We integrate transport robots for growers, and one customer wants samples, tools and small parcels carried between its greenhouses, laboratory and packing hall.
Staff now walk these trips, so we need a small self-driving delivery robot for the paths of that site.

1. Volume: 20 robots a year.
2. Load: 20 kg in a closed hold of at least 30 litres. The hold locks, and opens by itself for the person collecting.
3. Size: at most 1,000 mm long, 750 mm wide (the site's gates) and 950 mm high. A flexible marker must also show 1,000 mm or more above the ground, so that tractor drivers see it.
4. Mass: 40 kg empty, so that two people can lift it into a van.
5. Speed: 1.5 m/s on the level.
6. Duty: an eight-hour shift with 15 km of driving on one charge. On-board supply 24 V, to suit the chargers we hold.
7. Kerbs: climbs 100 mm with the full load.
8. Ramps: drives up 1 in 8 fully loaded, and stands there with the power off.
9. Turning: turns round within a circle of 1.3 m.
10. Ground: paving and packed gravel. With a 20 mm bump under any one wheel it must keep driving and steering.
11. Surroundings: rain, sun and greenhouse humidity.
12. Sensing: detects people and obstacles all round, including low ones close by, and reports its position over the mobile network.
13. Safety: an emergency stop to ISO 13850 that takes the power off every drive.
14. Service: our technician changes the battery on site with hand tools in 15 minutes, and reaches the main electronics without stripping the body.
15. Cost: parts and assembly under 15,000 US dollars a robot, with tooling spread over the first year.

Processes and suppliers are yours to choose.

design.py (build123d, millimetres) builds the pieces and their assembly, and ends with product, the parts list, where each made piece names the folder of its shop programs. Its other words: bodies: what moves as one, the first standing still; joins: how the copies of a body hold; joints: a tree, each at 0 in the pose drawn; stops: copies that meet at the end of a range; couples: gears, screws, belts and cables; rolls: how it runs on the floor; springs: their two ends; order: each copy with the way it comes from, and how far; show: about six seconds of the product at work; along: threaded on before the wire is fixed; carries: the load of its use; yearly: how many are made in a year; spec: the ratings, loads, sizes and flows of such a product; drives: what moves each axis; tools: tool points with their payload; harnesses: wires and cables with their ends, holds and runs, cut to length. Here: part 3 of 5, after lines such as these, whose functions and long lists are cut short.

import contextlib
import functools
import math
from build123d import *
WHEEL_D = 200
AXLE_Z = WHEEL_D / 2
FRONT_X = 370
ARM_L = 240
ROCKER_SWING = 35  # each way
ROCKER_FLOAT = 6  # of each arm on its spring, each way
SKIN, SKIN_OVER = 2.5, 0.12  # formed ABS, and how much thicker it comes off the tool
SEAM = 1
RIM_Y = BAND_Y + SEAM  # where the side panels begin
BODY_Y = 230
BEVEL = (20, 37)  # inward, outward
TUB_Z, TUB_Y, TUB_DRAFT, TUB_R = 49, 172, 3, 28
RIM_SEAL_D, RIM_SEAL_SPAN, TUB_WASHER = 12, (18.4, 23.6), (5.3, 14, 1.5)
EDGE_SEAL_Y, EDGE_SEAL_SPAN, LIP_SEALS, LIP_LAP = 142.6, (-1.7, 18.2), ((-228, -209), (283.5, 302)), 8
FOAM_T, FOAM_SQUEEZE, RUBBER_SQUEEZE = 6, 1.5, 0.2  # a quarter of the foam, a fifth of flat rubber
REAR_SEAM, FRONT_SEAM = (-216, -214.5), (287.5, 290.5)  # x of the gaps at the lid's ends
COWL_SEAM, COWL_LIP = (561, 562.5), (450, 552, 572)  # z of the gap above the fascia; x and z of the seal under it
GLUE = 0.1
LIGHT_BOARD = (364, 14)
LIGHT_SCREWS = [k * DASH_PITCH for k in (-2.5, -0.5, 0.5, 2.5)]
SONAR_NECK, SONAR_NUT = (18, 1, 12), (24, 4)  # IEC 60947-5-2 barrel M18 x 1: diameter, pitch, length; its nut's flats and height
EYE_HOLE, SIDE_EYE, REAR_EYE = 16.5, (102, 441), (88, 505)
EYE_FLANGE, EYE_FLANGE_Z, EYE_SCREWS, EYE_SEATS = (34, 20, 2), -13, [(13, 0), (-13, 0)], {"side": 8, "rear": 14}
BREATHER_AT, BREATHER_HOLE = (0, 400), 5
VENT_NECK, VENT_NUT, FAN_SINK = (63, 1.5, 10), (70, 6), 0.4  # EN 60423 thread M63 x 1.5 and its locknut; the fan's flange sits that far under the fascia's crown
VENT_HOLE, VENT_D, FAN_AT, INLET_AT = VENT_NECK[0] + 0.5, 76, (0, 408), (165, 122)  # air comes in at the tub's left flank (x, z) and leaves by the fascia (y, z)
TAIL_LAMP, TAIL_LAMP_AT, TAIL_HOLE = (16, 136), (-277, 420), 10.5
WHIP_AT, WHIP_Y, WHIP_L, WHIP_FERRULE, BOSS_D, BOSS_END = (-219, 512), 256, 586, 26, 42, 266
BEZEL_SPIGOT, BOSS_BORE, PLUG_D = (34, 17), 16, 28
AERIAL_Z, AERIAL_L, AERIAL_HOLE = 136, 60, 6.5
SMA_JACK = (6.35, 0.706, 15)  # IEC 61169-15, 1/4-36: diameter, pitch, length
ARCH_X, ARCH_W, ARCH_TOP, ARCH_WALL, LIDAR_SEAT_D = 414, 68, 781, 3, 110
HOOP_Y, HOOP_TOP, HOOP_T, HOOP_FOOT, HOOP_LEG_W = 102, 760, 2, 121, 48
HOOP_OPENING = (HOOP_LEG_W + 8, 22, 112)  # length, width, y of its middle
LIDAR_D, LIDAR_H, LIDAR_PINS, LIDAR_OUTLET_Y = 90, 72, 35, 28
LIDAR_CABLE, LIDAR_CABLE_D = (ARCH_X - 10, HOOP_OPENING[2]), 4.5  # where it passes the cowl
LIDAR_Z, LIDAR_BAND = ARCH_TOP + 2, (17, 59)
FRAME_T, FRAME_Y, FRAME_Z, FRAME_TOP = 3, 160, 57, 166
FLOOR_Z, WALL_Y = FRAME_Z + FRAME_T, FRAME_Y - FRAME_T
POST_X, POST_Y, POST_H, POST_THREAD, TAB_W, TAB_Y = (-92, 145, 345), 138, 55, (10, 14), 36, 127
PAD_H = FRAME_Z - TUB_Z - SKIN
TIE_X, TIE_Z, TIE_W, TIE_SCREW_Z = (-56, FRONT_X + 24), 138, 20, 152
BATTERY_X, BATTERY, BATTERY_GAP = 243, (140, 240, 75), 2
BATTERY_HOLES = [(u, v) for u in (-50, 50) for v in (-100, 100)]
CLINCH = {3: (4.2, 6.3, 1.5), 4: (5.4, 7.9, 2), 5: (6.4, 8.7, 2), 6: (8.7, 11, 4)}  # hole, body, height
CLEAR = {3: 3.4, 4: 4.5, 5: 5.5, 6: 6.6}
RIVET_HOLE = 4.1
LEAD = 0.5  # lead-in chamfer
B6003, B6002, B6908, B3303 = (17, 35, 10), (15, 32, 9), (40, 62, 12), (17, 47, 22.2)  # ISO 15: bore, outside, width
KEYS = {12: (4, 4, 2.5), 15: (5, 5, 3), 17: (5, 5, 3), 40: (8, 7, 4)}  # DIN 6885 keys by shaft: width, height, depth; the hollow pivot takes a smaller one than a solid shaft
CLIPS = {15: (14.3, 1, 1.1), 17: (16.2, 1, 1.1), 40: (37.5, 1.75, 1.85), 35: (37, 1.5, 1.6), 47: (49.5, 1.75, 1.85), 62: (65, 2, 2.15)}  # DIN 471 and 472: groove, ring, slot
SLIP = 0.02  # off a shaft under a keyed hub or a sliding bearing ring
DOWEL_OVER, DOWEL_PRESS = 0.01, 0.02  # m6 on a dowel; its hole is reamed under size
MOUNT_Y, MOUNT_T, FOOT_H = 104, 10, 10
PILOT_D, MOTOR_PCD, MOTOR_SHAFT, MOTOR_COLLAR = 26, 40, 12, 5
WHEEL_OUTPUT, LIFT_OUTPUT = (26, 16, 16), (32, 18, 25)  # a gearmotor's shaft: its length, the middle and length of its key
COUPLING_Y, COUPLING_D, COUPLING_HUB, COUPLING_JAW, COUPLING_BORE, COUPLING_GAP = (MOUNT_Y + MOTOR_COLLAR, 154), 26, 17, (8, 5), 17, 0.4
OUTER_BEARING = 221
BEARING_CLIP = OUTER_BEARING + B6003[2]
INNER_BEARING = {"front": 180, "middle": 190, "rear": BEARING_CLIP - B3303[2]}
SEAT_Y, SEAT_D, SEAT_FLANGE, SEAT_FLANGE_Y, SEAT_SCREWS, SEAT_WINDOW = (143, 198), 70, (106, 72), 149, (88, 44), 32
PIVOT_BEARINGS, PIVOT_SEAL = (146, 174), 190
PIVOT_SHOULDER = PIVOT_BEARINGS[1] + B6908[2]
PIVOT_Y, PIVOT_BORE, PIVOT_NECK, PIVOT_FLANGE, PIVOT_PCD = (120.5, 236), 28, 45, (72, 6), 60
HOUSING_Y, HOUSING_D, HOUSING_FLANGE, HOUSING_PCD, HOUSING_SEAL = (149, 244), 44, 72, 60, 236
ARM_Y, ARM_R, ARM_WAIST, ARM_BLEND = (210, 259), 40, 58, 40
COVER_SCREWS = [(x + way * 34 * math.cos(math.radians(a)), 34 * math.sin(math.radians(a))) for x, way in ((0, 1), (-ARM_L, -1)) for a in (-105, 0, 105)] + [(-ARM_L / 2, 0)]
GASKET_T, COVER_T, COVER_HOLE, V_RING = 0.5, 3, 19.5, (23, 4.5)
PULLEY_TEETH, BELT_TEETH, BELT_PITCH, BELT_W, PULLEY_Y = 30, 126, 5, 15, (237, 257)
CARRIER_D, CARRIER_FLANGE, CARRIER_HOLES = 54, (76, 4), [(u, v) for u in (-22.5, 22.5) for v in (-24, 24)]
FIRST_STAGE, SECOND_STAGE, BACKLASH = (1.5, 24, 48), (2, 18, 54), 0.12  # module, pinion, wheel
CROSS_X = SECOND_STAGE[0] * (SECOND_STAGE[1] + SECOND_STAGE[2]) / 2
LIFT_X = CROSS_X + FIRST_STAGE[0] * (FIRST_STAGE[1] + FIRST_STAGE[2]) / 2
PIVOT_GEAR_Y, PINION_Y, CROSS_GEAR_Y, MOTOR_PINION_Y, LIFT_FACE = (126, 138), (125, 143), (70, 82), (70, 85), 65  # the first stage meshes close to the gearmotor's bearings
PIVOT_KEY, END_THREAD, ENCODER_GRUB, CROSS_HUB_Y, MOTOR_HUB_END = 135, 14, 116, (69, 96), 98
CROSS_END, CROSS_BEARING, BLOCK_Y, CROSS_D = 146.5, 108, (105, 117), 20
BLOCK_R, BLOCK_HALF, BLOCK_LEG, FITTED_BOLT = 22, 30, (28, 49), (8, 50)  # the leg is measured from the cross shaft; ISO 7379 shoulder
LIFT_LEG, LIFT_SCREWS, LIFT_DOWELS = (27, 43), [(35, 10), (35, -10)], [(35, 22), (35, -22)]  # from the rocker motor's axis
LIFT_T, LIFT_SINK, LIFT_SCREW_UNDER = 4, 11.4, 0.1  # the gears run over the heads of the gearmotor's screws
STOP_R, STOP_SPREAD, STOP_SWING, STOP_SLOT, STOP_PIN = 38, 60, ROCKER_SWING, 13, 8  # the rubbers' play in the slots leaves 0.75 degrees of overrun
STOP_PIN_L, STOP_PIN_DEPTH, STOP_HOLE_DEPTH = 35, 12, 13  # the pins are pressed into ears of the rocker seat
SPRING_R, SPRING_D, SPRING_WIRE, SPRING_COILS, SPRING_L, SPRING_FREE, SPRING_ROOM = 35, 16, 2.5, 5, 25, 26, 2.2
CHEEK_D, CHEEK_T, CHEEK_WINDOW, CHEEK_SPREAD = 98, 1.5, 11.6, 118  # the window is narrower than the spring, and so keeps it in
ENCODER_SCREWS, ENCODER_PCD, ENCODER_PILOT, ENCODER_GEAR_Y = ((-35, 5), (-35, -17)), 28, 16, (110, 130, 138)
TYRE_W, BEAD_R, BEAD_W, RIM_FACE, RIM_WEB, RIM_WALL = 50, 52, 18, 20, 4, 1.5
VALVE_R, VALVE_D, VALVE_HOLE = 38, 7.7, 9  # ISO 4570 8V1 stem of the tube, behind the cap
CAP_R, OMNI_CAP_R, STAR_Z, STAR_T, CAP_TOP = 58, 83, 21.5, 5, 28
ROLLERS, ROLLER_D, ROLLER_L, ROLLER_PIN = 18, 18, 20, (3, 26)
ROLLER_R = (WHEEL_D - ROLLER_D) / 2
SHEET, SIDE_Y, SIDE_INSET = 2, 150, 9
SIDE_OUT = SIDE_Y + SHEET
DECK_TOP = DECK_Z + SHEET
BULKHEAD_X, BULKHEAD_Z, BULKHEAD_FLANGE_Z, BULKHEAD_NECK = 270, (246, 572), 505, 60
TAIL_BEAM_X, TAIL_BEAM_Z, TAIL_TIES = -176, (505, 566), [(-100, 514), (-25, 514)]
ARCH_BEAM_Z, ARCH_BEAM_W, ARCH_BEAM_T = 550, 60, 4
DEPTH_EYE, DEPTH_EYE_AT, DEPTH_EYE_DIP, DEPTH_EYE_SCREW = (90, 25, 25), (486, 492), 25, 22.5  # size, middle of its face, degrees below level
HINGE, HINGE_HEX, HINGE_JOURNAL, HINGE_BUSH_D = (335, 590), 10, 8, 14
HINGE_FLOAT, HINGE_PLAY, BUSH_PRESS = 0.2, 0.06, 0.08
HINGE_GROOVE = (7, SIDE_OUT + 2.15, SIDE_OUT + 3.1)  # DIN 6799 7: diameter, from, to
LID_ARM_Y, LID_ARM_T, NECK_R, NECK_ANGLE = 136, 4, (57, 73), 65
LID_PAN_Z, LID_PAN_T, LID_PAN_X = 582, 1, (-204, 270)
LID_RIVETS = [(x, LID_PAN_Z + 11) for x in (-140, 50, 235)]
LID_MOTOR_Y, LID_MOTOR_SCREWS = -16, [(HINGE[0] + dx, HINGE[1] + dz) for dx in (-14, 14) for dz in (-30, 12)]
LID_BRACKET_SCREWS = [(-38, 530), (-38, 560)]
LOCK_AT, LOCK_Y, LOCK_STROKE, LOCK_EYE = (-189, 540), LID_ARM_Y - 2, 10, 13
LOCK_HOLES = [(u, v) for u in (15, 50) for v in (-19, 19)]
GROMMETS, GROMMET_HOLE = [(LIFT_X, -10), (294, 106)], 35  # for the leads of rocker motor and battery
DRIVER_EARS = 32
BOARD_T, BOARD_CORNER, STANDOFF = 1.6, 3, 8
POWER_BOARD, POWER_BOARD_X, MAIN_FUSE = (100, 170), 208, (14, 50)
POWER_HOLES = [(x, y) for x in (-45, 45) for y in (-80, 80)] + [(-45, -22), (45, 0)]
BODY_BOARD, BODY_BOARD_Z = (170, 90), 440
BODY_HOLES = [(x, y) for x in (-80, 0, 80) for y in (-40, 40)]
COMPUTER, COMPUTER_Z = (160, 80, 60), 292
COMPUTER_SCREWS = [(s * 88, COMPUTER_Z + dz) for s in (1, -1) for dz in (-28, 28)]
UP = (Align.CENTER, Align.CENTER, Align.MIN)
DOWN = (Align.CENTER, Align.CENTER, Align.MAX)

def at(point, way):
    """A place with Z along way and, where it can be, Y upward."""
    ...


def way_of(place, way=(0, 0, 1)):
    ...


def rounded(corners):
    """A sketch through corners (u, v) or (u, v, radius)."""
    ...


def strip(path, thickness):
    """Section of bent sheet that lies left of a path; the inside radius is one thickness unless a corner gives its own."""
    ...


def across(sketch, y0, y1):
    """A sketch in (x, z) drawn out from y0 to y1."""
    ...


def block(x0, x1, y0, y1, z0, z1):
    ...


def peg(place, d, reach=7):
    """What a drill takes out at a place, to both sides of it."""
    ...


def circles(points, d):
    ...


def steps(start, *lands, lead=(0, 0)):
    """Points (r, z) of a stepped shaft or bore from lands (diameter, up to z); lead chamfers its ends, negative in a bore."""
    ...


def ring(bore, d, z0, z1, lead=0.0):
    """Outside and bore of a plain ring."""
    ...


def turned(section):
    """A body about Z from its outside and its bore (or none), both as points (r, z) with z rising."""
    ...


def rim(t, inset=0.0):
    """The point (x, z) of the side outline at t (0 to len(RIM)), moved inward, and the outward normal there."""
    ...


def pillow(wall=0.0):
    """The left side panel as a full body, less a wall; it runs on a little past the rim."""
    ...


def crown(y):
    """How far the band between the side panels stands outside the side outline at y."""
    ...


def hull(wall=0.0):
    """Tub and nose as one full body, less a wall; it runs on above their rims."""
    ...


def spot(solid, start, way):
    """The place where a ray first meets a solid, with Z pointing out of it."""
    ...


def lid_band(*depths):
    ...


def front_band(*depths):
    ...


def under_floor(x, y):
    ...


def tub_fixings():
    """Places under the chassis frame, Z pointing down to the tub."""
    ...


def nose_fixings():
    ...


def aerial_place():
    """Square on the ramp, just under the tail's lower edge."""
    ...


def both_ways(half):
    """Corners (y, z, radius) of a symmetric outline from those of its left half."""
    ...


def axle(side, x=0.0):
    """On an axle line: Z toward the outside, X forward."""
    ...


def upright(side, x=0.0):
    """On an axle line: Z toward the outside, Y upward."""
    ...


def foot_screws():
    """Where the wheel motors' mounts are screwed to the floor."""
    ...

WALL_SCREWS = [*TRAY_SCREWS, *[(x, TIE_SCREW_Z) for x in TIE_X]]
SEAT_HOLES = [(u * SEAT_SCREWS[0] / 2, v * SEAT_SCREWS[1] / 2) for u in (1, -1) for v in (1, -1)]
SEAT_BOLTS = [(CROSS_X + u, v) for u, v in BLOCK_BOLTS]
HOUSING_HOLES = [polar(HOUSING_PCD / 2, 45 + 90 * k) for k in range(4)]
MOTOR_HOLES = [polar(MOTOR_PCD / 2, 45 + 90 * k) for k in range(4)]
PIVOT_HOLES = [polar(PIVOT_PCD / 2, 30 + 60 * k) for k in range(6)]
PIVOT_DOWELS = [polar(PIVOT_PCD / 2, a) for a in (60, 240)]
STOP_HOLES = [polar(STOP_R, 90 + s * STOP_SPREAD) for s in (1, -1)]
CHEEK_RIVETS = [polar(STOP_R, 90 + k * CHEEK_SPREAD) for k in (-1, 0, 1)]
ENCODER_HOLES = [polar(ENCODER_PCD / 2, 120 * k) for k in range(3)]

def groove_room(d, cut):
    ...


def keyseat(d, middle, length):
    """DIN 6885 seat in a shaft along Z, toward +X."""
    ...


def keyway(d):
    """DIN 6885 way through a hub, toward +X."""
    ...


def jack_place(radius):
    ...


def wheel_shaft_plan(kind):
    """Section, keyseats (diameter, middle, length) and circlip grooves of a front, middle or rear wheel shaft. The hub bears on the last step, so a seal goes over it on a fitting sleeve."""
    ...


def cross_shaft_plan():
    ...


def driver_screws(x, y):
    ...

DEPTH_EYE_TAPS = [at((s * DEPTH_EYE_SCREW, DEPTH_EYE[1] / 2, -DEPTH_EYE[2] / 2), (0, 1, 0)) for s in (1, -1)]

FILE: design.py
def make_lid_pan():
    """Flat inside of the lid, which presses on the seal."""
    with BuildPart() as part:
        extrude(Plane.YZ.offset(LID_PAN_X[0]) * strip(both_ways([(-LID_ARM_Y, LID_PAN_Z + 19), (-LID_ARM_Y, LID_PAN_Z)]), LID_PAN_T), amount=LID_PAN_X[1] - LID_PAN_X[0], dir=(1, 0, 0))
        add(across(rounded([(LID_PAN_X[0] - 1, LID_PAN_Z + 9), (LID_PAN_X[0] + 15, LID_PAN_Z + 20), (LID_PAN_X[0] - 1, LID_PAN_Z + 20)]) + circles(LID_RIVETS, RIVET_HOLE), -200, 200), mode=Mode.SUBTRACT)
    return part.part


def hinge_shaft_section():
    end, shoulder = SIDE_OUT + 5, LID_ARM_Y + LID_ARM_T
    return steps(-end, (HINGE_JOURNAL - HINGE_PLAY, -shoulder), (12, shoulder), (HINGE_JOURNAL - HINGE_PLAY, end), lead=(LEAD, LEAD)), None


def make_hinge_shaft():
    with BuildPart() as part:
        with BuildSketch():
            RegularPolygon(HINGE_HEX / 2, 6, major_radius=False)
        extrude(amount=200, both=True)
        add(turned(hinge_shaft_section()), mode=Mode.INTERSECT)
        with Locations(Rot(0, 0, 0), Rot(180, 0, 0)):
            add(groove_room(HINGE_JOURNAL, HINGE_GROOVE), mode=Mode.SUBTRACT)
    return part.part


def hinge_bush_section():
    """Pressed into the side frame; it reaches in to the lid's arm, and so centres the lid between the side panels."""
    start = LID_ARM_Y + LID_ARM_T + HINGE_FLOAT - SIDE_OUT
    return steps(start, (HINGE_BUSH_D + BUSH_PRESS, 0), (17.5, 2), lead=(LEAD, 0)), steps(start, (HINGE_JOURNAL, 2), lead=(-0.3, 0))


def make_hinge_bush():
    return turned(hinge_bush_section())


def make_lid_motor_bracket():
    face = BULKHEAD_X + SHEET
    side = [(face - 1, 518), (face + 20, 518), (HINGE[0] + 22, 550, 5), (HINGE[0] + 22, HINGE[1] + 19, 5), (HINGE[0] - 22, HINGE[1] + 19, 5), (face + 20, 572), (face - 1, 572)]
    with BuildPart() as part:
        extrude(strip([(face, -50), (face, LID_MOTOR_Y), (400, LID_MOTOR_Y)][::-1], SHEET), amount=700)
        add(across(rounded(side) - circles(LID_MOTOR_SCREWS, CLEAR[4]) - circles([HINGE], 18), -100, 100), mode=Mode.INTERSECT)
        extrude(Plane.YZ * circles(LID_BRACKET_SCREWS, CLEAR[4]), amount=400, dir=(1, 0, 0), mode=Mode.SUBTRACT)
    return part.part


def bare_board(size, holes):
    with BuildPart() as part:
        with BuildSketch():
            RectangleRounded(*size, BOARD_CORNER)
            add(circles(holes, 3.2), mode=Mode.SUBTRACT)
        extrude(amount=BOARD_T)
    return part.part


def make_power_board():
    return bare_board(POWER_BOARD, POWER_HOLES) - peg(Pos(*MAIN_FUSE), 2.4)  # for the fuse holder's peg


def make_body_board():
    return bare_board(BODY_BOARD, BODY_HOLES)


def make_light_board():
    return bare_board(LIGHT_BOARD, [(u, 0) for u in LIGHT_SCREWS])


# Standard parts and bought units


def rod(start, *lands, lead=(0, 0)):
    return turned((steps(start, *lands, lead=lead), None))


def hexagon(across_flats, z0, z1):
    with BuildPart() as part:
        with BuildSketch(Plane.XY.offset(z0)):
            RegularPolygon(across_flats / 2, 6, major_radius=False)
        extrude(amount=z1 - z0)
    return part.part


def make_cap_screw(d, length):  # ISO 4762
    head, key = {3: (5.5, 2.5), 4: (7, 3), 5: (8.5, 4), 6: (10, 5)}[d]
    return rod(-length, (d, 0), (head, d), lead=(0.1 * d, 0.1 * d)) - hexagon(key, d / 2, d)


def make_button_screw(d, length):  # ISO 7380
    outside = [*steps(-length, (d, 0), (1.9 * d, 0.08 * d), lead=(0.1 * d, 0)), (0.75 * d, 0.37 * d), (0.5 * d, 0.55 * d)]
    return turned((outside, None)) - hexagon({3: 2, 4: 2.5, 5: 3, 6: 4}[d], 0.2 * d, d)


def make_countersunk_screw(d, length):  # ISO 10642
    return turned(([*steps(-length, (d, -0.62 * d), lead=(0.1 * d, 0)), (1.12 * d, 0)], None)) - hexagon({5: 3, 6: 4}[d], -2.5, 0)


def make_tapping_screw(d, length):
    with BuildPart() as part:
        add(turned(([(0.1 * d, -length), *steps(0.8 * d - length, (d, 0), (1.9 * d, 0.45 * d)), (0.62 * d, 0.8 * d)], None)))
        with Locations((0, 0, 0.8 * d)), PolarLocations(0, 2, angular_range=180):
            Box(d, 0.2 * d, 0.8 * d, mode=Mode.SUBTRACT)
    return part.part


def make_grub_screw(length):  # ISO 4026 M4
    return rod(-length, (4, 0), lead=(0.7, 0.3)) - hexagon(2, -2, 0)


def make_fitted_bolt():  # ISO 7379, M6 thread
    d, length = FITTED_BOLT
    return rod(-length - 11, (6, -length), (d - SLIP, 0), (13, 5.5), lead=(0.6, 0.6)) - hexagon(4, 2.2, 6)


def make_body_post():
    stud, depth = POST_THREAD
    return hexagon(10, 0, POST_H) + rod(-stud, (6, 0), lead=(0.6, 0)) - rod(POST_H - depth, (6, POST_H))


def make_coupling_hub(turn):
    """Keyed hub of an Oldham coupling; its two jaws are turned from the keyway."""
    width, height = COUPLING_JAW
    with BuildPart() as part:
        add(turned(ring(MOTOR_SHAFT, COUPLING_D, 0, COUPLING_HUB, LEAD)))
        add(make_sleeve(COUPLING_BORE, COUPLING_D - 2 * LEAD, COUPLING_HUB + height) & Rot(0, 0, turn) * block(-20, 20, -width / 2, width / 2, 1, 40))
        add(keyway(MOTOR_SHAFT), mode=Mode.SUBTRACT)
    return part.part


def make_coupling_disc():
    """It slides on the jaws of both hubs, in slots that lie square to each other."""
    (width, height), length = COUPLING_JAW, COUPLING_Y[1] - COUPLING_Y[0] - 2 * (COUPLING_HUB + COUPLING_GAP)
    with BuildPart() as part:
        add(make_sleeve(COUPLING_BORE, COUPLING_D, length))
        add([block(-width / 2, width / 2, -20, 20, 0, height - 0.2), block(-20, 20, -width / 2, width / 2, length - height + 0.2, length)], mode=Mode.SUBTRACT)
    return part.part


def make_clinch_nut(d):
    return turned((steps(-0.9, (CLINCH[d][0], 0), CLINCH[d][1:]), steps(-0.9, (d, CLINCH[d][2]))))


def make_sleeve(bore, d, length):
    return turned(ring(bore, d, 0, length))


def make_dowel(d, length):  # ISO 8734
    return rod(0, (d + DOWEL_OVER, length), lead=(0.1 * d, 0.1 * d))


def make_stop_pin():  # ISO 8735; it is drawn out of its blind hole by the M5 thread in its free end
    return make_dowel(STOP_PIN, STOP_PIN_L) - rod(0, (5, 8))


def make_rivet(d, grip):
    """As set, with a head at each end."""
    head = [(0.875 * d, 0), (0.7 * d, 0.35 * d), (0.3 * d, 0.58 * d)]
    return turned(([*[(r, -grip - z) for r, z in head[::-1]], (d / 2, -grip), (d / 2, 0), *head], None))


def make_panel_nut(d, across_flats, height):
    return hexagon(across_flats, 0, height) - rod(0, (d, height))


def make_key(d, length):  # DIN 6885 A
    with BuildPart() as part:
        with BuildSketch():
            SlotOverall(length, KEYS[d][0])
        extrude(amount=KEYS[d][1])
    return part.part


def make_shaft_circlip(d, lug, back, hole, lug_w, gap):  # DIN 471, as it sits in its groove
    inner, across_gap = CLIPS[d][0] / 2, (gap + lug_w) / 2
    with BuildPart() as part:
        with BuildSketch() as flat:
            with Locations((0, 0.2 * back)):
                Circle(inner + 0.8 * back)
            with Locations((-across_gap, -0.6 * inner), (across_gap, -0.6 * inner)):
                Rectangle(lug_w, inner + lug, align=(Align.CENTER, Align.MAX))
            Circle(inner + lug, mode=Mode.INTERSECT)
            Circle(inner, mode=Mode.SUBTRACT)
            Rectangle(gap, inner + 2 * lug, align=(Align.CENTER, Align.MAX), mode=Mode.SUBTRACT)
            fillet(flat.vertices(), 0.15 * back)
            down = math.sqrt((inner + lug - hole) ** 2 - across_gap**2)
            with Locations((-across_gap, -down), (across_gap, -down)):
                Circle(hole / 2, mode=Mode.SUBTRACT)
        extrude(amount=CLIPS[d][1])
    return part.part


def make_bore_circlip(d, lug, back, hole, gap):  # DIN 472, as it sits in its groove
    outer = CLIPS[d][0] / 2
    reach, across_gap = outer - lug + hole, gap / 2 + hole
    turn = math.asin(across_gap / reach)
    with BuildPart() as part:
        with BuildSketch() as flat:
            Circle(outer + back)
            with Locations((0, -0.2 * back)):
                Circle(outer - 0.8 * back, mode=Mode.SUBTRACT)
            with Locations(Rot(0, 0, math.degrees(turn))), Locations((-gap / 4, -outer)):
                Rectangle(2 * hole + gap / 2, 2 * lug)
            mirror(about=Plane.YZ)
            Circle(outer, mode=Mode.INTERSECT)
            Rectangle(gap, 2 * outer, align=(Align.CENTER, Align.MAX), mode=Mode.SUBTRACT)
            fillet(flat.vertices(), 0.2 * back)
            with Locations(*[(s * across_gap, -reach * math.cos(turn)) for s in (-1, 1)]):
                Circle(hole / 2, mode=Mode.SUBTRACT)
        extrude(amount=CLIPS[d][1])
    return part.part


def make_e_clip():  # DIN 6799 7
    return make_sleeve(HINGE_GROOVE[0], 14, 0.9) - block(0, 8, -3, 3, 0, 1)


def make_inner_ring(bore, d, width):
    return make_sleeve(bore, bore + 0.32 * (d - bore), width)


def make_outer_ring(bore, d, width):
    """With its balls and seals."""
    land, lip = d - 0.32 * (d - bore), bore + 0.32 * (d - bore) + 0.06
    return turned((steps(0, (d, width)), steps(0, (land, 0.3), (lip, width - 0.3), (land, width))))


def make_lip_seal(bore, d, width):  # as it sits; as sold it is 0.2 larger outside and smaller at the lip
    return turned((steps(0, (d, width), lead=(0.3, 0)), [(bore / 2 + 1.5, 0), (bore / 2, width / 3), (bore / 2, width / 3 + 0.4), (bore / 2 + 0.6, width)]))


def make_cover_seal():
    """V-ring: it turns with the shaft, and its lip runs on the cover's face wherever the take-up puts the axle."""
    r, (d, width) = B6003[0] / 2 - 0.15, V_RING
    return turned(([(d / 2, -0.1), (r + 1.2, 2), (d / 2, 2), (d / 2, width)], [(d / 2 - 0.8, -0.1), (r, 1.8), (r, width)]))


PITCH_R = PULLEY_TEETH * BELT_PITCH / (2 * math.pi)
BELT_LAND, BELT_BACK, BELT_TOOTH = 0.57, 1.17, 1.95  # HTD 5M, land and back from the pitch line, tooth from the land


def make_pulley():
    r = PITCH_R - BELT_LAND
    with BuildPart() as part:
        add(turned((steps(BEARING_CLIP, (22.5, PULLEY_Y[0]), (51, PULLEY_Y[0] + 1.5), (2 * r, PULLEY_Y[1] - 1.5), (51, PULLEY_Y[1])), steps(BEARING_CLIP, (17, PULLEY_Y[1])))))
        with Locations((0, 0, sum(PULLEY_Y) / 2)), PolarLocations(r, PULLEY_TEETH, 90 + 180 / PULLEY_TEETH):
            Box(2 * BELT_TOOTH + 0.4, 3.2, BELT_W + 2, mode=Mode.SUBTRACT)
        add(keyway(17), mode=Mode.SUBTRACT)
    return part.part


def belt_line():
    """The pitch line, clockwise from under the middle pulley: round the rear pulley and back."""
    spans = [Edge.make_line((0, -PITCH_R), (-ARM_L, -PITCH_R)), Edge.make_line((-ARM_L, PITCH_R), (0, PITCH_R))]
    return [edge for span, after in zip(spans, spans[1:] + spans[:1]) for edge in (span, Edge.make_tangent_arc(span @ 1, span % 1, after @ 0))]


def make_belt():
    line = belt_line()
    beside = lambda edge, t, out: edge @ t + (edge % t).rotate(Axis.Z, 90) * out
    pitch = sum(edge.length for edge in line) / BELT_TEETH

    def point(s, depth):
        for edge in line:
            if s <= edge.length:
                return tuple(beside(edge, s / edge.length, -depth))[:2]
            s -= edge.length

    tooth = [(-1.5, BELT_LAND), (-0.8, BELT_LAND + BELT_TOOTH), (0.8, BELT_LAND + BELT_TOOTH), (1.5, BELT_LAND)]
    with BuildPart() as part:
        with BuildSketch():
            with BuildLine():
                for span, arc in zip(line[::2], line[1::2]):
                    Line(beside(span, 0, BELT_BACK), beside(span, 1, BELT_BACK))
                    ThreePointArc(*[beside(arc, t, BELT_BACK) for t in (0, 0.5, 1)])
            make_face()
            add(rounded([point((k + 0.5) * pitch + u, depth) for k in range(BELT_TEETH) for u, depth in tooth]), mode=Mode.SUBTRACT)
        extrude(amount=BELT_W / 2, both=True)
    return part.part


def make_gearmotor(length, motor, cap):
    """Planetary gearbox of that length, flat brushless motor, and brake or end cap; its leads leave toward +Y."""
    back = -length - motor[1]
    with BuildPart() as part:
        add(rod(back - cap[1], (cap[0], back), (motor[0], -length), (52, 0), (PILOT_D - 0.04, 3), lead=(2, LEAD)))
        add(block(-16, 16, 20, motor[0] / 2 + 4, -length - 26, -length - 3))
        add(rod(-14, (15.06, 3)), mode=Mode.SUBTRACT)
        extrude(circles(MOTOR_HOLES, 5), amount=-12, mode=Mode.SUBTRACT)
    return part.part


def make_gearmotor_shaft(length, *key):
    shaft = rod(-14, (15, MOTOR_COLLAR), (MOTOR_SHAFT - SLIP, length), lead=(0, LEAD))
    return shaft - keyseat(MOTOR_SHAFT, *key) - rod(length - 11, (4, length))


def make_encoder():
    with BuildPart() as part:
        add(rod(-26, (36, 0), (ENCODER_PILOT, 3), lead=(1, 0.3)))
        add(rod(-10, (6.04, 3)), mode=Mode.SUBTRACT)
        extrude(circles(ENCODER_HOLES, 3), amount=-7, mode=Mode.SUBTRACT)
    return part.part


def make_encoder_shaft():
    return rod(-10, (5.98, 24), lead=(0, 0.4)) - block(2.5, 4, -3, 3, 9, 25)


def make_tyre():
    """With its tube at 2 bar, which springs the robot; the air space is not drawn."""
    r, half, bead, foot = WHEEL_D / 2, TYRE_W / 2, BEAD_R - 0.8, BEAD_W + 1  # stretched onto the rim and pinched between its halves
    with BuildPart() as part:
        with BuildSketch(Plane.XZ):
            with BuildLine():
                ThreePointArc((r - half, -half), (r, 0), (r - half, half))
                for s in (1, -1):
                    TangentArc((r - half, s * half), (CAP_R + 1, s * foot), tangent=(-1, 0))
                Polyline((CAP_R + 1, foot), (bead, foot), (bead, -foot), (CAP_R + 1, -foot))
            make_face()
        revolve(axis=Axis.Z)
        with BuildLine(Plane.YZ):
            FilletPolyline((BEAD_R, 0), (VALVE_R, 0), (VALVE_R, RIM_FACE - 1), radius=6)
        with BuildSketch(Plane.XZ.offset(-BEAD_R)):
            Circle(VALVE_D / 2)
        sweep()
    return part.part


def make_rim_seal(side):
    """Foam cord inside the rim of tub and nose; the side panel's bevel squeezes it. Behind it the joint is a plain lap, which drains to the sump."""
    radius, (start, end), points = RIM_SEAL_D / 2, RIM_SEAL_SPAN, []
    for t in (start + (end - start) * k / 26 for k in range(27)):
        y = TUB_Y
        for _ in range(3):
            x, z = rim(t, (y - RIM_Y) * BEVEL[0] / BEVEL[1] - radius / 2)[:2]
            y = spot(hull(SKIN + radius - 0.3), (x, 2 * BODY_Y, z), (0, -1, 0)).position.Y
        points.append((x, side * y, z))
    with BuildPart() as part:
        with BuildLine() as path:
            Spline(*points)
        with BuildSketch(Plane(points[0], z_dir=path.line % 0)):
            Circle(radius)
        sweep()
    return part.part

def make_edge_seal(side):
    """Foam profile on a side frame's edge, under the seam; side panel, rear skin, lid and fascia squeeze it."""
    top, slope, outer, (start, end) = SKIN - FOAM_SQUEEZE, BEVEL[0] / BEVEL[1], SIDE_OUT + 1, EDGE_SEAL_SPAN
    lip = top - crown(EDGE_SEAL_Y)
    section = [(EDGE_SEAL_Y, lip), (RIM_Y, top + 0.3), (outer, top + 0.3 + slope * (outer - RIM_Y)), (outer, SIDE_INSET + 3), (SIDE_OUT, SIDE_INSET + 3), (SIDE_OUT, SIDE_INSET),
               (SIDE_Y - 1, SIDE_INSET), (EDGE_SEAL_Y, lip + FOAM_T)]
    places = [start + (end - start) * k / 72 for k in range(73)]
    return Solid.make_loft([Wire.make_polygon([(rim(t, inset)[0], side * y, rim(t, inset)[1]) for y, inset in section]) for t in places])


def make_seam_seal(front):
    """Foam lip bonded under the edge of cowl or rear skin; the lid's end lands on it."""
    x0, x1 = LIP_SEALS[front]
    with BuildPart() as part:
        add(lid_band(SKIN - FOAM_SQUEEZE, SKIN - FOAM_SQUEEZE + FOAM_T) & block(x0, x1, 0.1 - EDGE_SEAL_Y, EDGE_SEAL_Y - 0.1, 0, 800))
        add(lid_band(-1, SKIN) & block(*((FRONT_SEAM[1], 400) if front else (-400, REAR_SEAM[0])), -200, 200, 0, 800), mode=Mode.SUBTRACT)
        for s in (1, -1) * front:  # notches for the swan necks
            add(block(x0 - 1, FRONT_SEAM[0], s * (LID_ARM_Y - 2), s * 200, 0, 800), mode=Mode.SUBTRACT)
    return part.part


def make_cowl_seal():
    """Foam lip bonded under the cowl's front edge; the fascia's top lands on it."""
    x, z0, z1 = COWL_LIP
    with BuildPart() as part:
        add(front_band(SKIN - FOAM_SQUEEZE, SKIN - FOAM_SQUEEZE + FOAM_T) & block(x, 600, 0.1 - EDGE_SEAL_Y, EDGE_SEAL_Y - 0.1, z0, z1))
        add(front_band(-1, SKIN) & block(x - 1, 600, -200, 200, COWL_SEAM[1], 800), mode=Mode.SUBTRACT)
    return part.part


def make_hoop_seal(side):
    """Foam patch bonded under the cowl round a leg of the hoop; the left one also grips the lidar's cable."""
    (length, width, y), lap = HOOP_OPENING, 7
    with BuildPart() as part:
        add(front_band(SKIN, SKIN + FOAM_T) & block(ARCH_X - length / 2 - lap, ARCH_X + length / 2 + lap, side * (y - width / 2 - lap), side * (y + width / 2 + lap), ARCH_BEAM_Z, 800))
        add(block(ARCH_X - HOOP_LEG_W / 2, ARCH_X + HOOP_LEG_W / 2, side * (HOOP_Y + 0.7), side * (HOOP_Y + HOOP_T - 0.7), 0, 800), mode=Mode.SUBTRACT)
        if side > 0:
            extrude(circles([LIDAR_CABLE], LIDAR_CABLE_D), amount=800, mode=Mode.SUBTRACT)
    return part.part


def make_hull_seal():
    """Foam tape bonded inside the tub's front edge and round the front housings; the nose slides over it."""
    thickness, squeeze, axis = 4, 1.2, [(FRONT_X, AXLE_Z)]
    with BuildSketch() as side:
        with Locations((FRONT_X, 0)):
            Rectangle(16, 174, align=(Align.CENTER, Align.MIN))
        add(circles(axis, HOUSING_D + 10))
        add(circles(axis, HOUSING_D - 2 * FOAM_SQUEEZE), mode=Mode.SUBTRACT)
    with BuildPart() as part:
        add(across(side.sketch, -300, 300) & hull(SKIN - squeeze))
        add([hull(SKIN - squeeze + thickness), block(300, FRONT_X - SEAM, -300, 300, 0, 200) - hull(SKIN)], mode=Mode.SUBTRACT)
    return part.part


def make_boss_seal():
    """Foam ring bonded inside the right panel; it hugs the whip's boss."""
    with BuildPart() as part:
        add(across(circles([WHIP_AT], BOSS_D + 2 * (FOAM_T - FOAM_SQUEEZE)) - circles([WHIP_AT], BOSS_D - 2 * FOAM_SQUEEZE), RIM_Y, 300) & pillow(SKIN))
        add(pillow(SKIN + FOAM_T), mode=Mode.SUBTRACT)
        mirror(about=Plane.XZ, mode=Mode.REPLACE)
    return part.part


def make_bulkhead_seal():
    """Foam bar between deck and bulkhead; it keeps water on the deck out of the electronics bay."""
    height = BULKHEAD_Z[0] - DECK_TOP + 2
    with BuildPart() as part:
        extrude(Plane.YZ * rounded(both_ways([(SIDE_Y - SHEET, 0, SHEET), (SIDE_Y - SHEET, height)])), amount=5, both=True)
    return part.part


def make_grommet():
    flange, lip = 42, 2.2
    return turned((steps(-SHEET - lip, (flange, -SHEET), (GROMMET_HOLE, 0), (flange, lip), lead=(0.8, 0.8)), steps(-SHEET - lip, (28, lip), lead=(-LEAD, -LEAD))))


def make_roller():
    half, bore = ROLLER_L / 2, ROLLER_PIN[0] / 2 + 0.03
    end = math.sqrt((WHEEL_D / 2) ** 2 - half**2) - ROLLER_R
    with BuildPart() as part:
        with BuildSketch(Plane.XZ) as section:
            with BuildLine():
                ThreePointArc((end, -half), (ROLLER_D / 2, 0), (end, half))
                Polyline((end, half), (bore, half), (bore, -half), (end, -half))
            make_face()
            chamfer(section.vertices().group_by(Axis.X)[-1], 1.2)
        revolve(axis=Axis.Z)
    return part.part


def make_lid_motor():
    """Worm gearbox about its hollow output on Z, with the motor hanging toward -Y."""
    with BuildPart() as part:
        extrude(rounded([(-20, -40, 4), (20, -40, 4), (20, 18, 4), (-20, 18, 4)]), amount=-2 * LID_MOTOR_Y)
        with Locations(at((0, -40, -LID_MOTOR_Y), (0, -1, 0))):
            Cylinder(15.5, 54, align=UP)
        add(rod(0, (16.06, 40)), mode=Mode.SUBTRACT)
        extrude(circles([(x - HINGE[0], z - HINGE[1]) for x, z in LID_MOTOR_SCREWS], 4), amount=8, mode=Mode.SUBTRACT)
    return part.part


def make_lid_motor_output():
    return rod(0, (16, -2 * LID_MOTOR_Y)) - hexagon(HINGE_HEX + 0.06, 0, 40)


def make_lock():
    """Solenoid bolt with a Hall sensor; the bolt shoots toward -Y."""
    back = TAIL_BEAM_X - LOCK_AT[0]
    with BuildPart() as part:
        add([block(-12, back, 3, 62, -14, 14), block(back - 2, back, 8, 57, -24, 24)])
        add(block(-5.05, 5.05, 3, 23 + LOCK_STROKE, -5.05, 5.05), mode=Mode.SUBTRACT)
        extrude(Plane.YZ * circles(LOCK_HOLES, CLEAR[3]), amount=20, dir=(1, 0, 0), mode=Mode.SUBTRACT)
    return part.part


def make_lock_bolt():
    return block(-5, 5, -9, 23, -5, 5)


def cased(size, corner, plate, holes, d):
    """A closed unit on a base plate with screw holes."""
    with BuildPart() as part:
        with BuildSketch():
            RectangleRounded(*size[:2], corner)
        extrude(amount=size[2])
        with BuildSketch():
            RectangleRounded(*plate, 3)
            add(circles(holes, d), mode=Mode.SUBTRACT)
        extrude(amount=3)
    return part.part


def make_battery():
    with BuildPart() as part:
        with BuildSketch():
            RectangleRounded(*BATTERY[:2], 8)
        extrude(amount=BATTERY[2])
        chamfer(part.edges().group_by(Axis.Z)[-1], 2)
        extrude(circles(BATTERY_HOLES, 5), amount=9, mode=Mode.SUBTRACT)
    return part.part


def sockets(ports):
    """The hollows of a unit's sockets: (plug, place of the mouth)."""
    return [Solid.make_box(*PLUGS[plug], Plane(place * Pos(-PLUGS[plug][0] / 2, -PLUGS[plug][1] / 2, -PLUGS[plug][2]))) for plug, place in ports]


PLUGS = {"Mini-Fit 2x3": (14.2, 10, 9.2), "Micro-Fit 2x2": (7.3, 7.3, 6.2), "MR30": (12.1, 5.9, 6.2), "JST PH 7": (16.2, 4.9, 4.7), "JST PH 3": (8.2, 4.9, 4.7),
         "JST PH 2": (6.2, 4.9, 4.7), "USB-C": (8.9, 3.2, 6.7), "USB-A": (12.5, 5.1, 12.2), "RJ45": (11.9, 6.8, 13.2), "SMA": (6.4, 6.4, 4.2)}
DRIVER_PORTS = {name: (plug, Pos(x, y, 20) * Rot(0, 0, 90)) for name, plug, x, y in (("supply", "Mini-Fit 2x3", -14, 14), ("phases", "MR30", 18, -16), ("signals", "JST PH 7", 18, 4),
                                                                                     ("angle", "JST PH 3", -18, -8))}
COMPUTER_PORTS = {name: (plug, Pos(u, COMPUTER[1] / 2, 42) * Rot(-90, 0, 0)) for name, plug, u in (("right eye", "USB-A", -66), ("aerial", "SMA", -45), ("supply", "Micro-Fit 2x2", -26),
                  ("front eye", "USB-A", -4), ("lidar", "RJ45", 20), ("rear eye", "USB-A", 44), ("left eye", "USB-A", 66))}
COMPUTER_PORTS["gnss"] = ("SMA", Pos(32, COMPUTER[1] / 2, 24) * Rot(-90, 0, 0))
DEPTHS = {"sonar": 16, "camera": 22, "tail lamp": 6, "headlamp": 20, "fan": 28, "stop": 34, "power": 28, "charge": 20}  # behind the skin's face
BACK_PORTS = {kind: (plug, Pos(0, 0, -depth) * Rot(180, 0, 0)) for (kind, depth), plug in zip(DEPTHS.items(), ("JST PH 3", "USB-C", *["JST PH 2"] * 3, *["spade 2.8"] * 3))}


def make_motor_controller():
    return cased((50, 54, 20), 3, (50, 2 * DRIVER_EARS + 10), driver_screws(0, 0), CLEAR[3]) - sockets(DRIVER_PORTS.values())


def make_computer():
    with BuildPart() as part:
        add(cased(COMPUTER, 3, (COMPUTER[0] + 30, COMPUTER[1]), [(y, z - COMPUTER_Z) for y, z in COMPUTER_SCREWS], CLEAR[4]))
        with Locations((0, 0, COMPUTER[2])), GridLocations(10, 0, 15, 1):
            Box(3, COMPUTER[1] - 6, 14, align=UP)
        add(sockets(COMPUTER_PORTS.values()), mode=Mode.SUBTRACT)
    return part.part


def make_lidar_base():
    with BuildPart() as part:
        add(rod(0, (LIDAR_D, LIDAR_BAND[0]), lead=(1, 0)))
        with Locations((0, LIDAR_OUTLET_Y)):
            Cylinder(7, 18, align=DOWN)
        extrude(circles([(0, 0)], 6), amount=10, mode=Mode.SUBTRACT)
        extrude(circles([(LIDAR_PINS, 0), (-LIDAR_PINS, 0)], 4), amount=5, mode=Mode.SUBTRACT)
    return part.part


def make_lidar_window():
    return rod(LIDAR_BAND[0], (LIDAR_D - 1, LIDAR_BAND[1]))


def make_lidar_top():
    return rod(LIDAR_BAND[1], (LIDAR_D, LIDAR_H), lead=(0, 2))


def make_sonar():
    return rod(-DEPTHS["sonar"], (16, -SONAR_NECK[2]), (SONAR_NECK[0], 0), (25, 2.5), lead=(1, 1)) - sockets([BACK_PORTS["sonar"]])


def make_camera():
    with BuildPart() as part:
        add(rod(-DEPTHS["camera"], (EYE_HOLE - 0.3, 0.5), lead=(0.5, 0.5)))
        with BuildSketch(Plane.XY.offset(EYE_FLANGE_Z)):
            SlotOverall(*EYE_FLANGE[:2])
            add(circles(EYE_SCREWS, 3.1), mode=Mode.SUBTRACT)
        extrude(amount=-EYE_FLANGE[2])
        add([rod(-0.5, (9, 1)), *sockets([BACK_PORTS["camera"]])], mode=Mode.SUBTRACT)
    return part.part


DEPTH_EYE_PORT = ("USB-C", Pos(0, -4, -DEPTH_EYE[2]) * Rot(180, 0, 0))


def make_depth_camera():
    with BuildPart() as part:
        with BuildSketch():
            RectangleRounded(*DEPTH_EYE[:2], 10)
        extrude(amount=-DEPTH_EYE[2])
        extrude(circles([(u, 0) for u in (-25, 0, 25)], 9), amount=-1, mode=Mode.SUBTRACT)
        add([*[peg(tap, 3, 6) for tap in DEPTH_EYE_TAPS], *sockets([DEPTH_EYE_PORT])], mode=Mode.SUBTRACT)
    return part.part


def louvre(depth):
    """Round vent whose slats shed rain toward -Y; its filter mat is not drawn."""
    bore = VENT_NECK[0] - 6
    with BuildPart() as part:
        with Locations((0, 0, 2)), GridLocations(0, 7, 1, 7):
            Box(VENT_HOLE, 1.2, 9, rotation=(45, 0, 0))
        add(rod(-depth, (bore + 1, 6)), mode=Mode.INTERSECT)
        add(turned((steps(-depth, (bore + 4, -VENT_NECK[2]), (VENT_NECK[0], 0), (VENT_D, 6), lead=(0.5, 3)), steps(-depth, (bore, 6)))))
    return part.part


def make_air_inlet():
    return louvre(VENT_NECK[2] + 1)


def make_fan():
    """Its blades are not drawn."""
    depth = DEPTHS["fan"]
    with BuildPart() as part:
        add([louvre(depth), rod(-depth, (24, -8))])
        with Locations((0, 0, -depth)), PolarLocations(0, 2, 45, 180):
            Box(VENT_NECK[0] - 4, 3, 3, align=UP)
        add(sockets([BACK_PORTS["fan"]]), mode=Mode.SUBTRACT)
    return part.part


def make_breather():
    return rod(-6, (BREATHER_HOLE - 0.2, GLUE), (9, 1.5), lead=(0.5, 0.6)) - rod(-6, (2, 2))


def make_tail_lamp():
    with BuildPart() as part:
        with BuildSketch(Plane.XY.offset(GLUE)):
            RectangleRounded(*TAIL_LAMP, 4)
        extrude(amount=1.5)
        add(rod(-DEPTHS["tail lamp"], (TAIL_HOLE - 0.5, 1)))
        add(sockets([BACK_PORTS["tail lamp"]]), mode=Mode.SUBTRACT)
    return part.part


def panel_fitting(kind, *head):
    """A unit for a 22 mm panel hole, with an M22 x 1 neck."""
    return rod(-DEPTHS[kind], (19, -12), (22, 0), *head, lead=(1, 1.5))


def make_stop_button():
    return panel_fitting("stop", (29, 6), (20, 11), (40, 21))


def make_power_button():
    return panel_fitting("power", (26, 2), (17, 4))


def make_charge_socket():
    return panel_fitting("charge", (28, 2), (24, 10))


def make_headlamp():
    return panel_fitting("headlamp", (36, 6)) - sockets([BACK_PORTS["headlamp"]])


def make_whip_ferrule():
    return rod(-10, (6, 0), (8, WHIP_FERRULE), lead=(0.6, 1.5))


def make_whip():
    return turned(([(2.2, WHIP_FERRULE), (1.3, WHIP_L - 12), *steps(WHIP_L - 12, (5, WHIP_L), lead=(0, 1.5))], None))


def make_boss_plug():
    return rod(-3.5, (PLUG_D + 0.8, 4.5), lead=(0.6, 0.5)) - rod(-4, (PLUG_D - 4, 2))


JACK_MOUTH = Pos(0, 0, -SMA_JACK[2]) * Rot(180, 0, 0)


def make_aerial():
    """Its stud is an SMA jack, so the lead is plugged on from inside."""
    return turned(([*steps(-SMA_JACK[2], (SMA_JACK[0], 0), (10, 7)), (3.4, 10), (1.8, AERIAL_L - 1), (1, AERIAL_L)], None))


def make_gnss_aerial():
    return rod(-SMA_JACK[2], (SMA_JACK[0], 0), (44, 14), lead=(0.3, 3))


# Places, bodies, joins and order of assembly
# Every screw that goes into metal takes medium-strength threadlocker, which is not listed among the joins

PLACES, BODIES, JOINS, JOINTS, SPRINGS, STEPS, TAG = {}, {"chassis": []}, [], [], [], [[]], {}
SIDES = {"left": 1, "right": -1}
ABOVE, AHEAD, BEHIND = (0, 0, 1), (1, 0, 0), (-1, 0, 0)
FLIP = Rot(180, 0, 0)
HALF_TOOTH = 180 / SECOND_STAGE[1]  # a gap of each pinion faces a tooth of its wheel


def plain(vector):
    return [round(v, 4) for v in Vector(vector)]


def z_at(z):
    return Pos(0, 0, z)


def copy_of(name, place=Location(), body="chassis", **joins):
    """Places a copy and names it; joins are given as kind=other copy."""
    PLACES.setdefault(name, []).append(place)
    copy = f"{name}-{len(PLACES[name])}"
    BODIES.setdefault(body, []).append(copy)
    JOINS.extend([copy, other, kind] for kind, other in joins.items())
    return copy


def put(copies, *path):
    """A step of the order; the path leads from the place outward."""
    move = {"from": plain(Vector(path[0]).normalized()), "travel": round(Vector(path[0]).length)} if len(path) == 1 else {"path": [plain(p) for p in path]} if path else {}
    STEPS[-1].append({"put": list(copies), **move})


def fit(name, place=Location(), travel=0, body="chassis", way=None, **joins):
    """One copy, which comes along way or else along its own Z."""
    copy = copy_of(name, place, body, **joins)
    put([copy], *[Vector(way or way_of(place)) * travel] * bool(travel))
    return copy


def fit_all(name, places, travel=25, body="chassis", then=(), **joins):
    """Like copies, each along its own Z and then along further moves; those that come the same way share a step."""
    ways = {}
    for place in places:
        ways.setdefault(tuple(plain(way_of(place))), []).append(copy_of(name, place, body, **joins))
    for way, copies in ways.items():
        put(copies, Vector(way) * travel, *then)
    return [copy for copies in ways.values() for copy in copies]


def pattern(place, points):
    return [place * Pos(u, v) for u, v in points]


@contextlib.contextmanager
def aside(group, *path):
    """What is fitted in here is built on the bench, and then goes in as one."""
    STEPS.append([])
    yield
    built = STEPS.pop()
    STEPS[-1].append({"group": group, "steps": built})
    put([f"@{group}"], *path)


def hinge(body, on, point, axis=(0, 1, 0), **more):
    JOINTS.append({"name": body, "type": "hinge", "on": on, "moves": body, "at": plain(point), "axis": plain(axis), **more})


def rings(name, place, shaft_body, housing_body, travel, **pressed):
    """A bearing. A ring given as inner=shaft or outer=housing is pressed; one not given is a sliding fit."""
    pair = {ring: copy_of(f"{name} {ring} ring", place, body) for ring, body in (("inner", shaft_body), ("outer", housing_body))}
    JOINS.extend([pair[ring], other, "press"] for ring, other in pressed.items())
    put(pair.values(), way_of(place) * travel)


def fit_key(line, d, middle, length, body, path=((12, 0, 0),)):
    seat = line * Location(Plane((d / 2 - KEYS[d][2], 0, middle), (0, 0, 1), (1, 0, 0)))
    put([copy_of(f"Key {KEYS[d][0]}x{length}", seat, body)], *[way_of(line, move) for move in path])


def screw_sealed(screw, faces):
    fit_all("Tub washer", faces)
    fit_all(screw, [place * z_at((1 - RUBBER_SQUEEZE) * TUB_WASHER[2]) for place in faces])


def screw_hull(fixings):
    screw_sealed("Button screw M5x16", [place * z_at(PAD_H + SKIN) for place in fixings])


def fit_through(name, nut, place, sag=0.0, over=0.0, travel=25):
    """A unit in a hole of a skin, with its nut behind."""
    copy = fit(name, place * z_at(over), travel)
    fit(nut, place * z_at(-SKIN - sag) * FLIP, travel - 5)
    return copy


def build_frame():
    frame = fit("Chassis frame")
    fit_all("Clinch nut M5", [under_floor(*p) for p in foot_screws()] + [p * z_at(-FRAME_T) * FLIP for p in tub_fixings() + nose_fixings()], 10, press=frame)
    fit_all("Clinch nut M6", [Pos(x, s * POST_Y, FRAME_TOP - FRAME_T) * FLIP for x in POST_X for s in (1, -1)], 10, press=frame)
    for s in (1, -1):
        fit_all("Clinch nut M6", pattern(axle(s) * z_at(FRAME_Y), SEAT_HOLES + SEAT_BOLTS), 10, press=frame)
        fit_all("Clinch nut M5", pattern(axle(s, FRONT_X) * z_at(FRAME_Y), HOUSING_HOLES), 10, press=frame)
        fit_all("Clinch nut M4", [at((x, s * FRAME_Y, z), (0, s, 0)) for x, z in WALL_SCREWS], 10, press=frame)
    with aside("tub", (0, 0, -260)):  # the rockers pass through it, so it stays on
        tub = fit("Tub")
        fit_all("Tub pad", [p * z_at(PAD_H) * FLIP for p in tub_fixings()], glue=tub)
        fit("Hull seal", travel=30, way=AHEAD, glue=tub)
        fit("Tail seal", travel=20, glue=tub)
        fit_all("Seat seal", [spot(hull(SKIN), (0, 2 * s * BODY_Y, AXLE_Z), (0, -s, 0)) * FLIP for s in (1, -1)], 15, glue=tub)
        fit_through("Aerial", "Aerial nut", aerial_place(), over=SKIN_OVER)
        fit_through("Air inlet", "Vent nut", spot(hull(), (INLET_AT[0], 2 * BODY_Y, INLET_AT[1]), (0, -1, 0)), over=SKIN_OVER)
    screw_hull(tub_fixings()[-2:])  # the battery door's screws hold its belly


def fit_wheel_shaft(kind, side, line, on, carrier=None):
    """A shaft with its bearings goes into its bore, and a circlip shuts it in."""
    body, name = f"{side} {kind} wheel", f"{kind.capitalize()} shaft"
    keys = wheel_shaft_plan(kind)[1]
    with aside(f"{side} {kind} shaft", way_of(line) * 135):
        shaft = TAG[body, "shaft"] = fit(name, line, 0, body)
        if carrier:
            rings("Rear bearing", line * z_at(INNER_BEARING[kind]), body, on, 110, inner=shaft, outer=carrier)
        else:
            rings("Wheel bearing", line * z_at(INNER_BEARING[kind]), body, on, -75, inner=shaft)
            rings("Wheel bearing", line * z_at(OUTER_BEARING), body, on, 95, inner=shaft)
        for key in keys[:-1]:
            fit_key(line, *key, body)
    fit("Bore circlip 47" if carrier else "Bore circlip 35", line * z_at(BEARING_CLIP), 85, on)
    hinge(body, on if carrier else "chassis", (line * z_at(OUTER_BEARING)).position)  # a middle shaft lies on the pivot's axis; its angle is its motor's
    return body


def fit_sprung_gear(side, s):
    """The motor sets the gear, and the arm floats about it on a spring of its own."""
    up, driven, body, out = upright(s), f"{side} rocker", f"{side} arm", Vector(0, s, 0)
    inner, outer = up * z_at(PIVOT_GEAR_Y[0] - CHEEK_T), up * z_at(PIVOT_GEAR_Y[1])
    seat = up * at((-SPRING_L / 2, -SPRING_R, sum(PIVOT_GEAR_Y) / 2), (1, 0, 0))
    with aside(f"{side} gear", out * -4, (0, 0, 240)):
        TAG[side, "hub"] = fit("Rocker hub", up, 0, body)
        fit("Spring cheek", outer, 15, body)
        TAG[side, "gear"] = fit("Pivot gear", up, -20, driven)
        spring = fit("Rocker spring", seat, 25, body, -out)
        fit("Spring cheek", inner, -15, body)
        fit_all("Rivet 4x15", pattern(outer * z_at(CHEEK_T), CHEEK_RIVETS), 25, body)
    SPRINGS.append({"copy": spring, "from": [driven, plain(seat.position)], "to": [body, plain((seat * z_at(SPRING_L)).position)], "window": True})
    hinge(driven, "chassis", (up * z_at(PIVOT_BEARINGS[1])).position, range=[-ROCKER_SWING, ROCKER_SWING])
    hinge(body, driven, (up * z_at(sum(PIVOT_GEAR_Y) / 2)).position, range=[-ROCKER_FLOAT, ROCKER_FLOAT], after={"left rocker": ROCKER_FLOAT})  # on a flat floor it droops only from a raised gear


def build_rocker(side, s):
    line, up, body, out = axle(s), upright(s), f"{side} arm", Vector(0, s, 0)
    with aside(f"{side} seat", out * -50, (0, 0, 230)):
        seat = fit("Rocker seat", line)
        rings("Pivot bearing", line * z_at(PIVOT_BEARINGS[0]), body, "chassis", 60, outer=seat)
        fit("Pivot spacer", line * z_at(PIVOT_BEARINGS[0] + B6908[2]), 50)
        rings("Pivot bearing", line * z_at(PIVOT_BEARINGS[1]), body, "chassis", 40, outer=seat)
        fit("Bore circlip 62", line * z_at(PIVOT_SHOULDER), 30)
        fit("Pivot seal", line * z_at(PIVOT_SEAL), 20, press=seat)
    fit_all("Button screw M6x16", pattern(line * z_at(SEAT_FLANGE_Y) * FLIP, SEAT_HOLES))
    fit_sprung_gear(side, s)
    for place in pattern(up, STOP_HOLES):  # through the hub's slots, with a screw clamp that bears on the seat's outer end
        pin = fit("Stop pin", place * z_at(SEAT_Y[0] + STOP_PIN_DEPTH - STOP_PIN_L), -40, press=seat)
        fit("Stop rubber", place * z_at(PIVOT_GEAR_Y[0]), -25, press=pin)
    with aside(f"{side} arm", out * 100):
        arm = fit("Rocker arm", line, 0, body)
        fit_all("Pivot dowel", pattern(line * z_at(ARM_Y[0] - 5), PIVOT_DOWELS), -20, body, press=arm)
        fit("Hollow pivot", up, -40, body)
        fit_all("Cap screw M5x14", pattern(line * z_at(ARM_Y[0] - PIVOT_FLANGE[1]) * FLIP, PIVOT_HOLES), 25, body)
        axles = {kind: axle(s, x) for kind, x in (("middle", 0), ("rear", -ARM_L))}
        wheels = {"middle": fit_wheel_shaft("middle", side, axles["middle"], body)}
        with aside(f"{side} rear axle", out * -110):
            wheels["rear"] = fit_wheel_shaft("rear", side, axles["rear"], body, fit("Rear carrier", axles["rear"], 0, body))
        fit_all("Button screw M4x12", pattern(axles["rear"] * z_at(ARM_Y[0]) * FLIP, CARRIER_HOLES), 25, body)
        for kind, place in axles.items():
            TAG[side, kind, "pulley"] = fit("Pulley", place, 85, wheels[kind])
        TAG[side, "belt"] = copy_of("Belt", line * z_at(sum(PULLEY_Y) / 2), body)
        STEPS[-1].append({"put": [TAG[side, "belt"]], "in_place": "wound"})  # the endless belt is laid round both pulleys and slides on with them
        for kind, place in axles.items():
            fit("Shaft circlip 17", place * z_at(PULLEY_Y[1]), 60, wheels[kind])
        fit("Jack screw", line * jack_place(CARRIER_D / 2 - 0.03 + 12), 20, body)
        fit("Arm gasket", line * z_at(ARM_Y[1]), 60, body)
        lid = line * z_at(ARM_Y[1] + (1 - RUBBER_SQUEEZE) * GASKET_T)
        fit("Arm cover", lid, 60, body)
        fit_all("Button screw M4x10", pattern(lid * z_at(COVER_T), COVER_SCREWS), 25, body)
        for kind, place in axles.items():
            fit("Cover seal", place * z_at(abs(lid.position.Y) + COVER_T), 60, wheels[kind], press=TAG[wheels[kind], "shaft"])
    fit_key(up, 40, PIVOT_KEY, 18, body, [(0, 0, -30)])
    fit("Shaft circlip 40", line * z_at(PIVOT_GEAR_Y[0]) * FLIP, 15, body)


def build_front_axle(side, s):
    line = axle(s, FRONT_X)
    housing = copy_of("Front housing", line)
    put([housing], (0, -120 * s, 0), (0, 0, 230))
    fit_all("Cap screw M5x14", pattern(line * z_at(HOUSING_Y[0]) * FLIP, HOUSING_HOLES))
    fit_wheel_shaft("front", side, line, "chassis")
    fit("Front seal", line * z_at(HOUSING_SEAL), 80, press=housing)

def fit_gearmotor(drive, name, face, key_line, body, output=WHEEL_OUTPUT, screw="Cap screw M5x20", heads=MOUNT_T):
    """On the bench: a gearmotor goes behind its mount."""
    TAG[drive] = [copy_of(name, face), copy_of(f"{name} shaft", key_line, body)]
    TAG[drive, "face"] = face
    put(TAG[drive], way_of(face) * -40)
    fit_all(screw, pattern(face * z_at(heads), MOTOR_HOLES), 30)
    fit_key(key_line, MOTOR_SHAFT, *output[1:], body, [(4, 0, 0), (0, 0, 30)])


def fit_encoder(side, s):
    body, face = f"{side} encoder", axle(s, -CROSS_X) * z_at(MOUNT_Y - SHEET)
    line = axle(s, -CROSS_X) * Rot(0, 0, HALF_TOOTH)
    with aside(body, (-50, 0, 0)):
        fit("Encoder plate", Pos(0, 0, AXLE_Z) * side_flat(s, MOUNT_Y - SHEET, SHEET))
        TAG[side, "encoder"] = copy_of("Angle encoder", face)
        put([TAG[side, "encoder"], copy_of("Angle encoder shaft", line * z_at(MOUNT_Y - SHEET), body)], way_of(face) * -35)
        fit_all("Button screw M3x8", pattern(face * z_at(SHEET), ENCODER_HOLES))
        TAG[side, "encoder gear"] = fit("Encoder gear", line, 30, body)
        fit("Grub screw", line * at((10.5, 0, ENCODER_GRUB), (1, 0, 0)), 15, body)
    fit_all("Cap screw M3x10", [at((x, s * (MOUNT_Y - SHEET), AXLE_Z + z), (0, -s, 0)) for x, z in ENCODER_SCREWS], 15)
    hinge(body, "chassis", face.position)


def build_wheel_drive(side, s, kind, x):
    body, face = f"{side} {kind} wheel", upright(s, x) * z_at(MOUNT_Y)
    line = axle(s, x)
    hubs = [line * z_at(COUPLING_Y[0]), line * z_at(COUPLING_Y[1]) * FLIP]
    put([copy_of("Motor coupling hub", hubs[0], body), copy_of("Coupling disc", hubs[0] * z_at(COUPLING_HUB + COUPLING_GAP), body), copy_of("Wheel coupling hub", hubs[1], body)], (0, -50 * s, 0))
    with aside(f"{side} {kind} drive", (0, -23 * s, 0), (0, 0, 230)):
        fit("Middle mount" if kind == "middle" else "Motor mount", face)
        if (side, kind) == ("left", "middle"):
            fit_encoder(side, s)
        fit_gearmotor(f"{side} {kind}", f"{kind.capitalize()} gearmotor", face, axle(s, x) * z_at(MOUNT_Y), body)


def build_rocker_drive():
    line, clear_and_up = axle(1, CROSS_X) * Rot(0, 0, HALF_TOOTH), [(10, 0, 0), (0, 0, 230)]
    with aside("cross shaft", (5, 0, 0), (0, 0, 230)):
        shaft = fit("Cross shaft", line, 0, "cross shaft")
        right_key, middle_key, left_key = cross_shaft_plan()[1]
        fit_key(line, *middle_key, "cross shaft")
        fit("Cross gear", line, 90, "cross shaft")
        fit("Shaft circlip 17", line * z_at(CROSS_HUB_Y[1]), 75, "cross shaft")
        for side, s in SIDES.items():
            end = line if s > 0 else line * FLIP
            fit("Drive block" if s > 0 else "Cross block", axle(s, CROSS_X), 70)
            rings("Cross bearing", end * z_at(CROSS_BEARING), "cross shaft", "chassis", 65, inner=shaft)
            fit("Pinion spacer", end * z_at(BLOCK_Y[1]), 55, "cross shaft")
            fit_key(line, *(left_key if s > 0 else right_key), "cross shaft")
            TAG[side, "pinion"] = fit("Cross pinion", end, 30, "cross shaft")
            fit("Shaft circlip 15", end * z_at(PINION_Y[1]), 15, "cross shaft")
        fit_all("Pivot dowel", pattern(axle(1, LIFT_X) * z_at(BLOCK_Y[0] - 8), LIFT_DOWELS), -20, press="Drive block-1")
    for s in (1, -1):
        fit_all("Fitted bolt", pattern(axle(s) * z_at(BLOCK_Y[0]) * FLIP, SEAT_BOLTS), 65, then=clear_and_up)
    face = upright(1, LIFT_X) * z_at(LIFT_FACE)
    line = axle(1, LIFT_X) * Rot(0, 0, 180 / FIRST_STAGE[1] - HALF_TOOTH * FIRST_STAGE[2] / FIRST_STAGE[1])
    with aside("rocker drive", (0, -10, 0), (6, 0, 0), (0, 0, 230)):
        fit("Lift mount", axle(1, LIFT_X))
        fit_gearmotor("rocker", "Rocker gearmotor", face, line * z_at(LIFT_FACE), "rocker motor", LIFT_OUTPUT, "Countersunk screw M5x12", LIFT_T - LIFT_SCREW_UNDER)
        fit("Motor pinion", line, 35, "rocker motor")
        fit("Pinion washer", line * z_at(MOTOR_HUB_END), 15, "rocker motor")
        fit("Button screw M4x12", line * z_at(MOTOR_HUB_END + 1.5), 25, "rocker motor")
    fit_all("Cap screw M6x50", pattern(axle(1, LIFT_X) * z_at(LIFT_FACE) * FLIP, LIFT_SCREWS), 55, then=clear_and_up)
    hinge("cross shaft", "chassis", (CROSS_X, CROSS_BEARING, AXLE_Z))
    hinge("rocker motor", "chassis", face.position)


def fit_ties():
    for x in TIE_X:
        fit("Cross tie", Pos(x, 0, 0) * Rot(0, 0, 180 * (x < 0)), 120)
        fit_all("Button screw M4x8", [at((x, s * (WALL_Y - FRAME_T), TIE_SCREW_Z), (0, -s, 0)) for s in (1, -1)])
